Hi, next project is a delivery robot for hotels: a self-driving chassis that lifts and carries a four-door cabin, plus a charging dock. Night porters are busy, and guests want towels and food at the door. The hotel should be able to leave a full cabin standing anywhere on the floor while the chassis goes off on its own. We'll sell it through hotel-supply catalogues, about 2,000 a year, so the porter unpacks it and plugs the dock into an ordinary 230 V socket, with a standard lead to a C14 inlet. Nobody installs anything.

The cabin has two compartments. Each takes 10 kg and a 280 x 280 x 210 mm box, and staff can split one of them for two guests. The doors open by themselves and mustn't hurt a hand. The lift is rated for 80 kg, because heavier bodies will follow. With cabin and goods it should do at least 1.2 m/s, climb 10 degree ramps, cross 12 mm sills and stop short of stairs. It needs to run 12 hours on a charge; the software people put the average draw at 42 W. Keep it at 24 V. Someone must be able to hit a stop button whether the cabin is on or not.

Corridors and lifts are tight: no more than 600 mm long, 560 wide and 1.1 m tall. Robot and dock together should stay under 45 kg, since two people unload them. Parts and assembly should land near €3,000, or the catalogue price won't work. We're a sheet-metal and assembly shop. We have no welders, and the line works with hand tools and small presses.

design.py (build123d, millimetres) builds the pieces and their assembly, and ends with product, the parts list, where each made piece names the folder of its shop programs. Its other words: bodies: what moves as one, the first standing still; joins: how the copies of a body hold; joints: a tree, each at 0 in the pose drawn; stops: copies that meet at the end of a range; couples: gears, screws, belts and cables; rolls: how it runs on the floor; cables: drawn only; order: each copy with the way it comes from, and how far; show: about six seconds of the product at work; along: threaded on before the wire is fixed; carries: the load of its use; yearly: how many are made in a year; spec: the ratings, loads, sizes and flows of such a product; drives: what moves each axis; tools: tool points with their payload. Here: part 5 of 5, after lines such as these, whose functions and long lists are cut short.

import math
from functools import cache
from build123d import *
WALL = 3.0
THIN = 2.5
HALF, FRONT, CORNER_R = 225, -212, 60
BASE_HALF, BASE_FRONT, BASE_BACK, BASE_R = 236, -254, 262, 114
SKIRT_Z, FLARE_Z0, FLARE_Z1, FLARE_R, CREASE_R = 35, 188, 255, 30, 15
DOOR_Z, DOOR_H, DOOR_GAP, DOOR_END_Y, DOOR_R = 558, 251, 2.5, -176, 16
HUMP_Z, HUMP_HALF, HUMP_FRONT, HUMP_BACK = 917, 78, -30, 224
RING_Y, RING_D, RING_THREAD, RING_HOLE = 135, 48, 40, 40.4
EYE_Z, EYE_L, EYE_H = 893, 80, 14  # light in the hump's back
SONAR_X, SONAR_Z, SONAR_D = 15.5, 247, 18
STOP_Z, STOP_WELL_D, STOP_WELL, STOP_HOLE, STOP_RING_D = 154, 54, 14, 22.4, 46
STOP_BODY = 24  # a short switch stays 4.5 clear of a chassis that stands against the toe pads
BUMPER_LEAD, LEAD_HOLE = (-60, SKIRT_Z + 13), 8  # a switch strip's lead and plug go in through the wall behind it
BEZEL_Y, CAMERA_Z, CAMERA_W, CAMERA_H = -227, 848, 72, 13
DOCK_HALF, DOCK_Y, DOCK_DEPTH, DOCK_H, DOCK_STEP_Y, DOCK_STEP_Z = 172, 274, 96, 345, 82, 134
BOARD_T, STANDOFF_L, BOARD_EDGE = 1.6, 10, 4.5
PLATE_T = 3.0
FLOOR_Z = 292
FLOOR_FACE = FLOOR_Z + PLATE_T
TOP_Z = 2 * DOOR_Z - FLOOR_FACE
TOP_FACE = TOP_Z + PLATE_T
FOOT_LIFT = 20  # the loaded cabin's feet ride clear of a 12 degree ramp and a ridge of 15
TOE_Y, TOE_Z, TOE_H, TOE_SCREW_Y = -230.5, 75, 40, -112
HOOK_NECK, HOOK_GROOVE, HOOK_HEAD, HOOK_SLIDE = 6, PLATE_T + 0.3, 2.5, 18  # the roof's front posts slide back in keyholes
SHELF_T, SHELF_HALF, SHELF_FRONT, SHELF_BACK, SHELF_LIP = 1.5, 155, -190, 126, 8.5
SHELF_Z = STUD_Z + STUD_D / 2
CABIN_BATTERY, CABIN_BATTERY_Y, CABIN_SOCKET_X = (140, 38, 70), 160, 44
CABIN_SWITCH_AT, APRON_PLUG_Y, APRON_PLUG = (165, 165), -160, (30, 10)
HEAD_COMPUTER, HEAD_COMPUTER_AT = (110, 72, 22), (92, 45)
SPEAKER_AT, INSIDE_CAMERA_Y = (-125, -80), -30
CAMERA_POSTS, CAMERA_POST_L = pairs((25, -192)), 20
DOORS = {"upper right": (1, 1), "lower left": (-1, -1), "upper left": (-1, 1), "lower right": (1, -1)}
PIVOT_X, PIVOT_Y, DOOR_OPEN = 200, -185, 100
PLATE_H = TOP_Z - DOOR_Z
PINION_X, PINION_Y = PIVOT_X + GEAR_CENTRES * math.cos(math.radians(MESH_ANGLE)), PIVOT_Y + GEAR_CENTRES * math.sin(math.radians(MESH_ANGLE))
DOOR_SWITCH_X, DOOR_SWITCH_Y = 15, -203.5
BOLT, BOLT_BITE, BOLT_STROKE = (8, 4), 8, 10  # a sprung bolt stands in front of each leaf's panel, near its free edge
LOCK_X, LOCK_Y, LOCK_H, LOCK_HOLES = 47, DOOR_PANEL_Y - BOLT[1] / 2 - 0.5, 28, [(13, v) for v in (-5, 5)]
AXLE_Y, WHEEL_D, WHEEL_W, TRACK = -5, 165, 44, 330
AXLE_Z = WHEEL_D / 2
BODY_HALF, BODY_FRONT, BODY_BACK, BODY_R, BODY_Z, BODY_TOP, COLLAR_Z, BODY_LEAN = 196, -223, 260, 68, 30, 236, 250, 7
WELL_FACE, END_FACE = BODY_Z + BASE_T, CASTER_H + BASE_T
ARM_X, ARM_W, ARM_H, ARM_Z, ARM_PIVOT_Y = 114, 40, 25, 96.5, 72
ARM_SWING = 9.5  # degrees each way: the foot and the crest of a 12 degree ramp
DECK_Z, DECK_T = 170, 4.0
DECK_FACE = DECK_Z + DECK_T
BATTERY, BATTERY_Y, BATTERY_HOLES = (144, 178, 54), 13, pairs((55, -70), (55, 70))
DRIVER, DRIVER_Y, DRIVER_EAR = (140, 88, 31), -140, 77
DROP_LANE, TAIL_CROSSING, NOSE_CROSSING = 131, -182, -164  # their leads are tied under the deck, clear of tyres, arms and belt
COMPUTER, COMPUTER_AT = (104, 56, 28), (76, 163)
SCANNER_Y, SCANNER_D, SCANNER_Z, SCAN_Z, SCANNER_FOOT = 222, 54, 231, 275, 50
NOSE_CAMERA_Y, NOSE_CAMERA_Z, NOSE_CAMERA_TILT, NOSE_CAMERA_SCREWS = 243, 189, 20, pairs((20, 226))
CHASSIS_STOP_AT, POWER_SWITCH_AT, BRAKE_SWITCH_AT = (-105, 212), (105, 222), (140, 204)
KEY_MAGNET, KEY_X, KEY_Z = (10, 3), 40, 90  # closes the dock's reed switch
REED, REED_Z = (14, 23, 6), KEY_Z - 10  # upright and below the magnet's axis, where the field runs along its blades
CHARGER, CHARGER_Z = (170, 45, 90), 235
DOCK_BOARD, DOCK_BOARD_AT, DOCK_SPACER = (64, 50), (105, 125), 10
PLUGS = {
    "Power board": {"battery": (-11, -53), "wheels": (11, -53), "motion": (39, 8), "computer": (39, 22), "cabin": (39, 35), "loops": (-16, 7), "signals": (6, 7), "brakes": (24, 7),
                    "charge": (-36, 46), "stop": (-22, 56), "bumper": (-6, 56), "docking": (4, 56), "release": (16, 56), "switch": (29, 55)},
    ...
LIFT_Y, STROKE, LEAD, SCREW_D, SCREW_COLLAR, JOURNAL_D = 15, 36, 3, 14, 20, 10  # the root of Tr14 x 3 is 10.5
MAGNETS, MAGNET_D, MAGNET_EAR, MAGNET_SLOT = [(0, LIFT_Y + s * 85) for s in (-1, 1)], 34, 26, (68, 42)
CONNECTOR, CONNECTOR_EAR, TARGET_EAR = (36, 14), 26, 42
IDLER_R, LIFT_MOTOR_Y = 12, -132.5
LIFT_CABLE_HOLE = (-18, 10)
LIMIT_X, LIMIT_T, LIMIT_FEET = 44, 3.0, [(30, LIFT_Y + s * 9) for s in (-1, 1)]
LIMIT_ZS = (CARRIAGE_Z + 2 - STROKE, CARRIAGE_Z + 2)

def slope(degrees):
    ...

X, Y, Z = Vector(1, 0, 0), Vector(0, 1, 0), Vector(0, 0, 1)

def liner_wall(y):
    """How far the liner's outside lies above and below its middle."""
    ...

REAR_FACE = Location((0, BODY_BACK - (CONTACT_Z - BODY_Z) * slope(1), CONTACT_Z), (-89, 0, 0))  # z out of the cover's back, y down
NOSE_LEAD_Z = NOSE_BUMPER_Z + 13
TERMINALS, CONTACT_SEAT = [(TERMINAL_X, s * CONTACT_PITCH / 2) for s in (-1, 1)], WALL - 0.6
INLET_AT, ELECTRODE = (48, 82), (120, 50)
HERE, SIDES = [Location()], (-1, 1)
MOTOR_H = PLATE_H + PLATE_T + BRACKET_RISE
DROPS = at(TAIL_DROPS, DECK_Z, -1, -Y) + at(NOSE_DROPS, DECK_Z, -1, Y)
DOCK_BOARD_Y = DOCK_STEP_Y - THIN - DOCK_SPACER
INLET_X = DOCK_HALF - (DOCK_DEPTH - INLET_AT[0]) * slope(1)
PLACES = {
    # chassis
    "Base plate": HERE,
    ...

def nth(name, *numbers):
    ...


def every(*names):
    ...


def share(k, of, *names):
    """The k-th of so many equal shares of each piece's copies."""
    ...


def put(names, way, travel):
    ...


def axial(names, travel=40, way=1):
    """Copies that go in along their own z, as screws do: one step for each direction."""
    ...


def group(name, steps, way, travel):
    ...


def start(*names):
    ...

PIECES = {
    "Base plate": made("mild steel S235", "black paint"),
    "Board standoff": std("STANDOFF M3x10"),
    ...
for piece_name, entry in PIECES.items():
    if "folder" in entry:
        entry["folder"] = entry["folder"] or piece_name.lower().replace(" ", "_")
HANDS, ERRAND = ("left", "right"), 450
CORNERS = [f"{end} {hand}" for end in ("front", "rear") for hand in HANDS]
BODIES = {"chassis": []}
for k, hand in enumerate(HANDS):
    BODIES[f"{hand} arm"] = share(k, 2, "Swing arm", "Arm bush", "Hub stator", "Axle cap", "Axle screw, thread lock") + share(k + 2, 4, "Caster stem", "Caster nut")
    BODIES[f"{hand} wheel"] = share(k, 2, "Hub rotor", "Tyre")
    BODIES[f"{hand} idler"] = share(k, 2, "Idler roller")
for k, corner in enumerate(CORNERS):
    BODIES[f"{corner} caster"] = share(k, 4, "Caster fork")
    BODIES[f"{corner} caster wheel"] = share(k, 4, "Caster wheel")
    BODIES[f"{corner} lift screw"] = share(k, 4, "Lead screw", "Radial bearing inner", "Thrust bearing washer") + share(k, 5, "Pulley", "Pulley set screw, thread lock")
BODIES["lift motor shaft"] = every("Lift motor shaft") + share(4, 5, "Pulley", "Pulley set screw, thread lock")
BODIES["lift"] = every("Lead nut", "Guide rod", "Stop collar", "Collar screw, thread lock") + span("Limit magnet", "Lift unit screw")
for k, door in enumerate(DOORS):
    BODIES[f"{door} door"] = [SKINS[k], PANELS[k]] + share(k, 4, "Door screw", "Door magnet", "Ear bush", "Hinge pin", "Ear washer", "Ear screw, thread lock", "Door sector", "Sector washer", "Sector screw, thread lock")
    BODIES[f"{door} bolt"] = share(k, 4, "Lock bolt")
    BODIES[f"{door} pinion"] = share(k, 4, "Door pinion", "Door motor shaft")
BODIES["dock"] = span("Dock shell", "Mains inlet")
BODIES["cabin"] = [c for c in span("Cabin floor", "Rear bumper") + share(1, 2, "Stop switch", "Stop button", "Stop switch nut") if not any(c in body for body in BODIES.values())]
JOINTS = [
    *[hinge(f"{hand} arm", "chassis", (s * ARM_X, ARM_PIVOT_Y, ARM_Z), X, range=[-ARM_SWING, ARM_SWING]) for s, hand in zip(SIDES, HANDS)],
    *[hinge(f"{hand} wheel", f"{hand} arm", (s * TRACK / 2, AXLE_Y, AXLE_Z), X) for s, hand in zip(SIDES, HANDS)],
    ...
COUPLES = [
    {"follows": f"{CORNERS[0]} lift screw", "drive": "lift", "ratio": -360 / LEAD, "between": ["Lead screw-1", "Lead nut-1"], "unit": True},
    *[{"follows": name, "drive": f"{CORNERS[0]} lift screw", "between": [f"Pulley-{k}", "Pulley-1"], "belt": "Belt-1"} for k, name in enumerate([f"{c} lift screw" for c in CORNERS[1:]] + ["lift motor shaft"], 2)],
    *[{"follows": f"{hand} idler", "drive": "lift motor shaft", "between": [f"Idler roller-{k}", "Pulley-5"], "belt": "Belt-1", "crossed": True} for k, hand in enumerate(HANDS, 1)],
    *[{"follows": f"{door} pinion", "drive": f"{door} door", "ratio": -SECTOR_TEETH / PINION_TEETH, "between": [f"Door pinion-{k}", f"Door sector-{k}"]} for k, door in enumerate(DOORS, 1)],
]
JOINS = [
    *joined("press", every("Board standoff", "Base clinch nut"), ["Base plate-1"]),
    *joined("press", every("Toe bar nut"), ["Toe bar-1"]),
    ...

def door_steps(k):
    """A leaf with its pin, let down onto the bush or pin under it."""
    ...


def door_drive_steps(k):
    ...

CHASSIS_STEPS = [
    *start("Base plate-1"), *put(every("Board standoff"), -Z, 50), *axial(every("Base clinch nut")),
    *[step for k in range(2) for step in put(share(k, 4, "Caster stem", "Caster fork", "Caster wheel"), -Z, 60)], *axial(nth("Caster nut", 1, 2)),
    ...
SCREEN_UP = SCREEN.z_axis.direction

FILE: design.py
HEAD_STEPS = [
    *start("Roof-1"), *put(every("Ring switch", "Ring light", "Ring button"), Z, 40), *axial(["Ring switch nut-1"], 100), *put(["Eye light-1"], Y, 50),
    *put(every("Antenna", "Hump post", "Roof post"), -Z, 100), *axial(every("Hump screw")), *put(["Hump cap-1"], Z, 20),
    *group("pod", [*start("Screen pod-1"), *put(["Pod base-1"], -SCREEN_UP, 80), *axial(every("Pod screw"), 80)], Z, 100),
    *axial(every("Roof screw"), 110), *put(every("Screen glass", "Screen panel"), SCREEN_UP, 60),
    *group("bezel", [*start("Camera bezel-1"), *axial(["Camera window-1"], 20)], -Y, 70),
]

# The loom is laid on the floor and plugged there before the liner goes in; the apron and the lower drives are plugged to it from below.
CABIN_STEPS = [
    *start("Cabin floor-1"), *put(nth("Pinion bush", 2, 4) + every("Keeper standoff", "Cabin switch"), -Z, 30),
    *put(every("Clinch nut", "Keeper", "Target pad block", "Apron plug", "Liner pad", "Cabin battery") + nth("Plate bush", 2, 4) + nth("Door switch", 2, 4), Z, 30),
    *put(every("Keeper washer"), Z, 30), *axial(every("Keeper screw", "Pad block screw") + nth("Door switch screw", 2, 4), 90), *put(["Cabin battery strap-1"], Z, 90), *axial(every("Cabin strap screw"), 90),
    *put(every("Front post", "Rear post"), Z, 90), *axial(every("Floor screw, thread lock")),
    *put(every("Left leg", "Right leg"), -Z, 30), *axial(every("Leg screw, thread lock"), 280), *put(every("Guide strip"), Y, 320), *axial(every("Strip screw")),
    *group("toe bar", [*start("Toe bar-1"), *axial(every("Toe bar nut"), 20), *put(every("Toe pad"), Y, 20)], -Y, 120), *axial(every("Toe bar screw")),
    *put(every("Parking foot"), -Z, 30), *axial(every("Foot nut"), 20),
    *group("liner", [*start("Liner-1"), *put(every("Door seal"), -Y, 20), *axial(every("Inside camera", "Divider guide", "Loom tie"), 30)], Z, 540),
    *axial(every("Liner washer")), *axial(every("Liner screw")), *axial(every("Shelf stud"), 20), *axial(every("Stud screw")),
    {"group": "shelf", "steps": [*start("Shelf-1"), *axial(every("Shelf nut"), 30)]}, {"put": ["@shelf"], "path": [[0, 0, SHELF_LIP], [0, -340, 0]]}, *put(["Divider-1"], -Y, 340), *axial(every("Divider screw")),
    *door_steps(1), *door_steps(3),
    *[step for k, hand in enumerate(("Left", "Right")) for step in group(f"{hand.lower()} hinge", [*start(f"{hand} hinge bracket-1"), *put(share(k, 2, "Middle pin", "Stop pin"), -Z, 30)], Z, 300)],
    *axial(every("Hinge bracket screw, thread lock"), 70), *door_steps(0), *door_steps(2),
    *group("top plate", [
        *start("Top plate-1"), *put(every("Door board standoff", "Camera standoff") + nth("Plate bush", 1, 3) + nth("Door switch", 1, 3), -Z, 40), *put(nth("Pinion bush", 1, 3), Z, 30),
        *axial(nth("Door switch screw", 1, 3)), *put(every("Door board", "Display computer", "Speaker", "Depth camera"), Z, 100),
        *axial(every("Door board screw", "Head unit screw", "Camera screw"), 100)], Z, 60),
    *axial(every("Top screw, thread lock"), 110), *[step for k in range(4) for step in door_drive_steps(k)],
    *group("apron", [*start("Apron-1"), *put(share(1, 2, "Stop switch", "Stop button"), -Y, 60), *axial(["Stop switch nut-2"], 60), *axial(every("Sonar"), 70), *put(["Floor light-1"], Y, 70)], -Y, 90),
    *axial(every("Apron screw", "Apron lip screw"), 20),
    *[step for s, hand in zip(SIDES, ("Left", "Right")) for step in group(f"{hand.lower()} side", [*start(f"{hand} side panel-1"), *put([f"{hand} window lining-1"], X * -s, 50)], X * s, 70)],
    *[step for k, s in enumerate(SIDES) for step in put(share(k, 2, "Sill cover"), X * s, 40)], *axial(every("Side screw")),
    *put(["Lintel-1"], -Y, 80), *put(["Roof trim-1"], Z, 110), *axial(every("Top lip screw", "Trim screw"), 110),
    # the head's leads have 150 to spare, and are plugged while it is held over its place; it comes off again by two screws behind the rear cover and a push forward
    {"group": "head", "steps": HEAD_STEPS}, {"put": ["@head"], "path": [[0, -HOOK_SLIDE, 0], [0, 0, 100]]},
    *axial(every("Hump post screw, thread lock")), *put(["Rear cover-1"], Y, 340), *axial(every("Rear cover screw"), 70),
    *group("bumper", [*start("Front bumper-1"), *put(["Bumper switch-1"], -Z, 30)], -Z, 60),
    *[step for k, s in enumerate(SIDES) for step in put(share(k, 2, "Rear bumper"), X * s, 50)],
]

DOCK_STEPS = [
    *start("Dock shell-1"), *put(every("Electrode block", "Plus electrode", "Minus electrode"), Y, 120), *put(["Reed switch-1"], Y, 120), *axial(["Mains inlet-1"]),
    *group("dock back", [*start("Dock back-1"), *put(every("Charger", "Dock spacer"), -Y, 80), *axial(every("Charger screw") + share(0, 2, "Dock board screw"), 20),
                         *put(["Dock board-1"], -Y, 80), *axial(share(1, 2, "Dock board screw"), 80)], Y, 100), *axial(every("Dock screw"), 100),
]

# Electrics
# Rails
#   Battery, 25.2 V, 40 A fuse: main battery -> power board. The dock's charger (29.4 V, 5 A) feeds it through the contacts, two diodes and a 7.5 A fuse.
#   Dock, 29.4 V, 7.5 A fuse: the dock board's relay makes the electrodes live only while they are pressed in and the robot's magnet closes the reed switch.
#   Logic, 25.2 V, 5 A fuse: through the power switch to the navigation computer, the motion board and the stop loops.
#   Spring pins, 25.2 V, 3 A fuse: from the logic rail through a relay, which the motion board closes only under a seated cabin.
#   Drives, 25.2 V, 34 A peak: through two 40 A stop relays in series to the wheel driver, and through a 5 A fuse to the lift's bridge.
#   Cabin, 25.2 V, 4 A fuse: cabin battery, charged from the pads -> cabin switch -> door board -> display computer. A stop relay on that board feeds door bridges and locks.
#   5 V, 1 A and 3.3 V, 0.3 A: a converter and a regulator on the motion board and on the door board, for controllers, encoders and sensors.
# Loads and inputs
#   Hub motors with encoders and brakes, 15 A peak each: wheel driver, by a hybrid cable out of each axle. The driver is on CAN; when its supply is cut, it shorts the windings and the brakes fall in.
#   The brake switch feeds the driver's release input from the logic rail, which lifts the brakes for pushing and bars the motors.
#   Lift motor with encoder, 3.6 A peak: bridge on the motion board. Limit switches, drop sensors: its inputs, a lead each. The main battery reports to it on CAN.
#   Docking sensor, nose switch, and the voltages of battery, contacts and both stop relays: its inputs, by the power board's signal cable.
#   Holding magnets' release coils: transistor on the motion board, by the lift plate's CAN cable. Scanner, nose camera, the chassis' own radios: navigation computer.
#   Door motors with encoders, 0.4 A peak: four bridges on the door board. Locks, 0.25 A, and lights: its transistors. Door switches, sonars, bumper switch, ring button: its inputs.
#   Both switch strips are read against their end resistors, so a broken lead stops the robot. Screen, the cabin's cameras, speaker, antennas: display computer.
#   Each stop button breaks three loops: the coils of the two drive relays and of the door relay. Shunts in the pin and pad blocks close the loops while the halves are apart.
BEND = 3.3  # diameters
POWER, MOTOR, SIGNAL, BUS = "red rubber", "orange rubber", "black rubber", "grey rubber"
UNDER_LINER, UNDER_FLOOR, RISER_Y, FLOOR_WINDOW_Y = 301.5, 283, 152, -168
CAN_END_X, DRIVER_PORT_Y, DRIVER_PORT_Z = PINION_X - 76, DRIVER_Y + DRIVER[1] / 2, END_FACE + 16
NAV_PORT_X, NAV_PORT_Z = COMPUTER_AT[0] - COMPUTER[0] / 2, DECK_FACE + 14
HEAD_PORT_Y, HEAD_PORT_Z = HEAD_COMPUTER_AT[1] - HEAD_COMPUTER[1] / 2, TOP_FACE + 11
BATTERY_TOP, UNDER_DECK, HATCH_Y = BODY_Z + BATTERY[2], DECK_Z - 5, 250


def cable(d, finish, *route):
    """A cable through corners, with round bends. A body's name stands before the corners that it carries; None keeps a coordinate."""
    corners, last = [], (0, 0, 0)
    for item in route:
        if isinstance(item, str):
            body = item
        else:
            last = tuple(old if new is None else new for old, new in zip(last, item))
            corners.append((body, Vector(last)))
    ways = [(b[1] - a[1]).normalized() for a, b in zip(corners, corners[1:])]
    through = [(*corners[0], ways[0])]
    for (body, point), a, b in zip(corners[1:], ways, ways[1:]):
        lead = BEND * d * slope(a.get_angle(b) / 2)
        through += [(body, point - a * lead, a), (body, point + b * lead, b)]
    through.append((*corners[-1], ways[-1]))
    return {"d": d, "finish": finish, "through": [[body, [round(v, 2) for v in point], [round(v, 3) for v in way]] for body, point, way in through]}


def plug(board_name, name, level, shift=0):
    """Up out of a board's plug to a level."""
    x, y, z = PLACES[board_name][0].position
    u, v = PLUGS[board_name][name]
    return [(x + u + shift, y + v, z + BOARD_T), (None, None, level)]


def into(board_name, name, level, shift=0):
    """Along a level, and down into a board's plug."""
    foot = plug(board_name, name, level, shift)[0]
    return [(*foot[:2], level), foot]


def down_the_back(name, level, lane, *past):
    """From the door board down behind the liner, to the level under it."""
    return ["cabin", *plug("Door board", name, level), *past, (lane, RISER_Y, None), (None, None, UNDER_LINER)]


def through_floor(x):
    return [(None, -112, None), (x, -146, None), (None, FLOOR_WINDOW_Y, None)]


def door_cables(s, hand):
    switch, lock = (s * (DOOR_SWITCH_X + 12), DOOR_SWITCH_Y + 4.5), (s * LOCK_X, LOCK_Y + 9)
    can_h, lock_h = MOTOR_H + 12.5, PLATE_H + PLATE_T + 20
    return [
        cable(4, MOTOR, "cabin", *plug("Door board", f"upper {hand} motor", 868), (s * 88, -60, None), (None, -120, None), (None, PINION_Y, DOOR_Z + can_h), (s * CAN_END_X, None, None)),
        cable(4, MOTOR, *down_the_back(f"lower {hand} motor", 876, s * 106), *through_floor(s * 80), (None, None, DOOR_Z - can_h), (s * CAN_END_X, PINION_Y, None)),
        cable(2, SIGNAL, "cabin", *plug("Door board", f"upper {hand} switch", 856), (switch[0], -55, None), (None, -160, None), (None, None, TOP_Z - 1.25), (*switch, None)),
        cable(2, SIGNAL, *down_the_back(f"lower {hand} switch", 859, s * 96), (None, -100, None), (switch[0], -140, FLOOR_FACE + 1.25), (*switch, None)),
        cable(2, SIGNAL, "cabin", *plug("Door board", f"upper {hand} lock", 862), (lock[0], -60, None), (None, -165, DOOR_Z + lock_h), (*lock, None)),
        cable(2, SIGNAL, *down_the_back(f"lower {hand} lock", 854, s * 93, (None, 112, None)), *through_floor(lock[0]), (None, None, DOOR_Z - lock_h), (*lock, None)),
    ]


def from_apron_plug(x, down_x):
    """From the apron's plug forward under the floor, and to the back of the apron's upright part."""
    return ["cabin", (x, APRON_PLUG_Y - APRON_PLUG[1] / 2, UNDER_FLOOR), (None, -178, None), (down_x, FRONT + 9, None)]


def down_the_apron(x, foot_x, z):
    return [*from_apron_plug(x, math.copysign(31, x)), (None, None, 235), (foot_x, TOE_Y - 5, 180), (None, None, z)]


def drop_lead(k, name, *way):
    """From a drop sensor's inner side under the deck, and up through the window beside the motion board."""
    x, y, _ = (DROPS[k] * Location((12, 0, 0))).position
    return cable(2, SIGNAL, "chassis", (x - math.copysign(4.5, x), y, UNDER_DECK), *[(*spot, None) for spot in way], (None, None, 191), *into("Motion board", name, 191))


def through_hatch(name, start, over, x, level):
    """From a switch in the cover round the deck's nose, where a hand takes it, to the power board."""
    return ["chassis", start, (None, None, over), (x, HATCH_Y, None), (None, None, level), *into("Power board", name, level)]


def from_nose(x, y, z):
    return tuple((REAR_FACE * Location((x, y, z))).position)


def from_lift(x, *rest):
    """Out of the spring-pin block, in a bow that takes up the stroke."""
    return ["lift", (x, LIFT_Y, FLOOR_Z - 14), (None, None, 258), (x - 12, -25, 236), "chassis", *rest]


def dock_plug(name, y):
    """Out of the dock board's plug, toward the robot."""
    (x, z), (u, v) = DOCK_BOARD_AT, PLUGS["Dock board"][name]
    return ["dock", (x + u, DOCK_Y + DOCK_BOARD_Y - BOARD_T, z + v), (None, DOCK_Y + y, None)]


CABLES = [
    # chassis
    cable(7, POWER, "chassis", (-45, 92, BATTERY_TOP), (None, None, 112), *into("Power board", "battery", 112)),
    cable(3, BUS, "chassis", (-27, -58, BATTERY_TOP), (None, None, 192), (None, -155, None), *into("Motion board", "pack", 192)),
    cable(7, POWER, "chassis", *plug("Power board", "wheels", DRIVER_PORT_Z), (None, DRIVER_PORT_Y, None)),
    cable(3, SIGNAL, "chassis", *plug("Power board", "brakes", DRIVER_PORT_Z), (None, DRIVER_PORT_Y, None)),
    *[cable(5, MOTOR, f"{hand} arm", (s * (ARM_X - ARM_W / 2 - 2), AXLE_Y, AXLE_Z), (s * 75.4, None, None), (None, AXLE_Y - 15, 118), "chassis", (s * 60, AXLE_Y - 70, DRIVER_PORT_Z), (None, DRIVER_PORT_Y, None))
      for s, hand in zip(SIDES, HANDS)],
    cable(5, POWER, "chassis", *plug("Power board", "motion", 124), (-35, -45, None), (None, None, 200), (-42, -122, None), *into("Motion board", "supply", 200)),
    cable(4, BUS, "chassis", *plug("Power board", "signals", 131), (-43, -38, None), (None, None, 197), *into("Motion board", "signals", 197)),
    cable(3, BUS, "chassis", *plug("Motion board", "wheels", 196), (-154, -138, None), (None, None, DRIVER_PORT_Z), (-DRIVER[0] / 2, None, None)),
    cable(4, MOTOR, "chassis", *plug("Motion board", "lift", 204), (146, -162, None), (None, LIFT_MOTOR_Y, DECK_FACE + 19.3), (128, None, None)),
    *[cable(2, SIGNAL, "chassis", (LIMIT_X + 3.5, LIFT_Y + 10, z), (None, 42 + 6 * k, None), (None, None, 180), (-46 - 4 * k, None, None), (None, -75, None), (None, -98, 190), (None, -160, None),
            *into("Motion board", end, 190)) for k, (end, z) in enumerate(zip(("low", "high"), LIMIT_ZS))],
    drop_lead(0, "left tail drop", (-142, TAIL_CROSSING), (-142, -150)),
    drop_lead(1, "right tail drop", (-128, TAIL_CROSSING), (-148, -146)),
    drop_lead(2, "left nose drop", (-DROP_LANE, 236), (-DROP_LANE, -95), (-148, -121)),
    drop_lead(3, "right nose drop", (DROP_LANE, 236), (DROP_LANE, NOSE_CROSSING), (-120, NOSE_CROSSING), (-146, -130)),
    cable(4, POWER, "chassis", (NAV_PORT_X, 152, NAV_PORT_Z), (-38, None, None), (None, None, 146), *into("Power board", "computer", 146)),
    cable(3, BUS, "chassis", (NAV_PORT_X, 142, NAV_PORT_Z), (-54, None, None), (None, -60, None), (-36, -105, 196), (-46, -140, None), *into("Motion board", "computer", 196)),
    cable(4, SIGNAL, "chassis", (0, SCANNER_Y, SCANNER_Z), (None, None, 208), (None, 172, NAV_PORT_Z), (NAV_PORT_X, None, None)),
    cable(3, BUS, "chassis", (10, NOSE_CAMERA_Y - 9.4, NOSE_CAMERA_Z + 3.4), (None, 210, None), (None, 184, NAV_PORT_Z), (NAV_PORT_X, None, None)),
    # cover and contact block: each lead has a loop to spare behind the hatch
    cable(4, SIGNAL, *through_hatch("stop", (*CHASSIS_STOP_AT, BODY_TOP - STOP_BODY), 196, -58, 90)),
    cable(4, POWER, *through_hatch("switch", (*POWER_SWITCH_AT, BODY_TOP - 17), 200, 60, 85)),
    cable(3, SIGNAL, *through_hatch("release", (*BRAKE_SWITCH_AT, BODY_TOP - 17), 190, 53, 98)),
    cable(2, SIGNAL, "chassis", (0, BODY_BACK + 3.5, NOSE_LEAD_Z), (None, HATCH_Y + 3, None), (None, None, 82), (-6, 220, None), (None, None, 66), *into("Power board", "bumper", 66)),
    cable(2, SIGNAL, "chassis", from_nose(0, 0, -9), (None, 205, None), (None, None, 105), *into("Power board", "docking", 105)),
    *[cable(3, colour, "chassis", from_nose(x + 6.5, y, CONTACT_SEAT - 11), (None, 205, None), (-36, None, level), *into("Power board", "charge", level, shift))
      for (x, y), colour, shift, level in zip(TERMINALS, (POWER, SIGNAL), (2.5, -2.5), (112, 84))],
    # lift plate
    *[cable(4, colour, *from_lift(x, (LIFT_CABLE_HOLE[0] + u, LIFT_CABLE_HOLE[1], 196), (None, None, 139), *into("Power board", name, 139)))
      for name, colour, x, u in (("loops", SIGNAL, -10, -4), ("cabin", POWER, -2, 4))],
    cable(4, BUS, *from_lift(12, (0, 0, 198), (-12, -45, None), (-30, -100, 200), *into("Motion board", "cabin", 200))),
    *[cable(2, SIGNAL, "lift", (0, y - s * MAGNET_D / 2, FLOOR_Z - 11), (None, LIFT_Y + s * CONNECTOR[1] / 2, None)) for s, (_, y) in zip(SIDES, MAGNETS)],
    # cabin
    cable(4, POWER, "cabin", (-10, LIFT_Y + 12, UNDER_LINER), (None, CABIN_BATTERY_Y - CABIN_BATTERY[1] / 2, None)),
    cable(4, POWER, "cabin", *plug("Door board", "supply", 868), (-CABIN_SOCKET_X, RISER_Y, None), (None, None, 450), (None, CABIN_BATTERY_Y, 400), (None, None, FLOOR_FACE + CABIN_BATTERY[2])),
    cable(4, POWER, "cabin", *plug("Door board", "switch", 872), (100.5, RISER_Y, None), (None, None, 345), (*CABIN_SWITCH_AT, None), (None, None, FLOOR_Z + 17)),
    cable(3, BUS, *down_the_back("chassis", 850, 88), (None, 115, None), (28, 60, None), (None, LIFT_Y + 12, None)),
    cable(4, BUS, *down_the_back("apron", 848, -100.5), (None, -105, None), (-8, -130, None), (None, APRON_PLUG_Y + APRON_PLUG[1] / 2, None)),
    cable(3, SIGNAL, "cabin", (12, LIFT_Y - 12, UNDER_LINER), (None, APRON_PLUG_Y + APRON_PLUG[1] / 2, None)),
    *[lead for s, hand in zip(SIDES, HANDS) for lead in door_cables(s, hand)],

    # apron
    cable(4, SIGNAL, *from_apron_plug(0, 0), (None, None, 235), (None, BASE_FRONT + STOP_WELL + STOP_BODY - 5, 195), (None, None, STOP_Z + 10)),
    *[cable(3, SIGNAL, *from_apron_plug(s * 6, s * SONAR_X), (None, None, SONAR_Z + SONAR_D / 2)) for s in SIDES],
    cable(2, SIGNAL, *down_the_apron(12, 60, SKIRT_Z - 1), (None, BASE_FRONT + WALL + 8, None)),
    cable(2, SIGNAL, *down_the_apron(-12, *BUMPER_LEAD), (None, BASE_FRONT - 5, None)),
    # head
    cable(2, SIGNAL, "cabin", *plug("Door board", "eye", 865), (-10, 10, None), (22, 110, None), (0, 160, None), (None, 198, EYE_Z), (None, HUMP_BACK - 6, None)),
    cable(3, SIGNAL, "cabin", *plug("Door board", "ring", 880), (-25, 15, None), (25, 45, None), (0, RING_Y, None), (None, None, HUMP_Z - 20)),
    cable(4, POWER, "cabin", *plug("Door board", "computer", 865), (-5, 65, None), (None, None, HEAD_PORT_Z), (HEAD_COMPUTER_AT[0] - HEAD_COMPUTER[0] / 2, None, None)),
    cable(4, BUS, "cabin", (60, HEAD_PORT_Y, HEAD_PORT_Z), (None, -25, None), (-60, -45, 845), (-45, -140, None), (0, -135, 850), (None, -101, 862), (None, None, 935.5)),
    cable(3, BUS, "cabin", (78, HEAD_PORT_Y, HEAD_PORT_Z), (None, -20, None), (12, -140, CAMERA_Z + 3), (None, CAMERA_POSTS[0][1] - 6, None)),
    cable(3, BUS, "cabin", (46, HEAD_PORT_Y, HEAD_PORT_Z), (None, -12, None), (0, INSIDE_CAMERA_Y, None), (None, None, DOOR_Z + liner_wall(INSIDE_CAMERA_Y) + 7)),
    cable(2, SIGNAL, "cabin", (*SPEAKER_AT, TOP_FACE + 22), (None, None, 861), (96, -20, None), (None, None, HEAD_PORT_Z), (None, HEAD_PORT_Y, None)),
    *[cable(1.5, SIGNAL, "cabin", (x, y + 30, z - 1), (None, None, z - 8), (10, -10, 872), (100 + 14 * k, 102, None), (None, None, HEAD_PORT_Z), (None, HEAD_PORT_Y + HEAD_COMPUTER[1], None))
      for k, (x, y, z) in zip((0, 2, 1), (place.position for place in PLACES["Antenna"]))],
    # dock
    cable(6, SIGNAL, "dock", (24 - INLET_X, DOCK_Y + INLET_AT[0], INLET_AT[1]), (-60, None, None), (None, None, CHARGER_Z - CHARGER[2] / 2)),
    cable(4, POWER, *dock_plug("charger", 45), (70, None, 165), (None, None, CHARGER_Z - CHARGER[2] / 2)),
    cable(4, POWER, *dock_plug("electrodes", 48), (40, None, None), (None, DOCK_Y + 22, None)),
    cable(2, SIGNAL, *dock_plug("travel", 52), (52, None, None), (None, DOCK_Y + 22, None)),
    cable(2, SIGNAL, *dock_plug("reed", 50), (KEY_X, DOCK_Y + 30, REED_Z), (None, DOCK_Y + THIN + REED[2], None)),
]

product = {
    "name": "Hotel delivery robot",
    "yearly": 2000,
    "pieces": PIECES,
    "bodies": BODIES,
    "joins": JOINS,
    "joints": JOINTS,
    "couples": COUPLES,
    "stops": [
        *[{"joint": f"{hand} arm", "at": angle, "between": [f"Swing arm-{k}", f"{buffer} buffer-{k}"]} for k, hand in enumerate(HANDS, 1) for angle, buffer in ((ARM_SWING, "Lower"), (-ARM_SWING, "Upper"))],
        *[{"joint": f"{door} bolt", "at": travel, "between": [f"Lock bolt-{k}", f"Door lock-{k}"]} for k, door in enumerate(DOORS, 1) for travel in (0, BOLT_STROKE)],
        {"joint": "lift", "at": 0, "between": ["Stop collar-1", "Deck-1"]},
        {"joint": "lift", "at": -STROKE, "between": ["Carriage-1", "Guide bush-1"]},
        {"joint": "cabin", "at": 0, "between": ["Cabin floor-1", "Lift plate-1"]},
    ],
    "rolls": {"along": [0, 1, 0], "wheels": [[f"{hand} wheel", f"Tyre-{k}"] for k, hand in enumerate(HANDS, 1)] + [[f"{corner} caster wheel", f"Caster wheel-{k}"] for k, corner in enumerate(CORNERS, 1)]},
    "drives": [
        *[{"joint": f"{hand} wheel", "by": [f"Hub stator-{k}", f"Hub rotor-{k}"], "rated": 6, "peak": 15, "speed": 975, "brake": True} for k, hand in enumerate(HANDS, 1)],
        {"joint": "lift", "by": ["Lift motor-1", "Lift motor shaft-1"], "rated": 1000, "peak": 1600, "speed": 8},
        *[{"joint": f"{door} door", "by": [f"Door motor-{k}", f"Door motor shaft-{k}"], "rated": 1.5, "peak": 3, "speed": 45} for k, door in enumerate(DOORS, 1)],
        *[{"joint": f"{door} bolt", "by": [f"Door lock-{k}", f"Lock bolt-{k}"], "rated": 5, "peak": 8, "speed": 100} for k, door in enumerate(DOORS, 1)],
    ],
    "tools": [{"on": "Shelf-1", "at": [-60, -30, SHELF_Z + SHELF_T], "payload_kg": 10}, {"on": "Liner-1", "at": [0, -30, DOOR_Z - liner_wall(-30) + WALL], "payload_kg": 10}],
    "carries": [{"on": ["Shelf-1"], "newtons": 100}, {"on": ["Liner-1"], "newtons": 100}],
    "cables": CABLES,
    "order": [*CHASSIS_STEPS, *group("cabin", CABIN_STEPS, Z, 320), *group("dock", DOCK_STEPS, Y, 100)],
    "show": [
        {"move": {"roll": -ERRAND, "dock": ERRAND}, "seconds": 1.4},
        {"move": {"lift": -FOOT_LIFT}, "seconds": 0.4},  # it waits on the cabin's feet, with the magnets holding
        {"move": {f"{door} bolt": BOLT_STROKE for door in DOORS}, "seconds": 0.2},
        {"move": {f"{door} door": DOOR_OPEN for door in DOORS}, "seconds": 1.4},
        {"move": {f"{door} door": 0 for door in DOORS}, "seconds": 1.1},
        {"move": {f"{door} bolt": 0 for door in DOORS}, "seconds": 0.2},
        {"move": {"lift": 0}, "seconds": 0.4},
        {"move": {"roll": 0, "dock": 0}, "seconds": 1.2},
        {"move": {"lift": -FOOT_LIFT}, "seconds": 0.6},
        {"move": {"lift": -STROKE, "cabin": STROKE - FOOT_LIFT}, "seconds": 0.6},
    ],
    "spec": {"grams": 38000, "volts": 24, "watts": 42, "run_hours": 12, "loads": [{"joint": "lift", "newtons": 785}]},
}
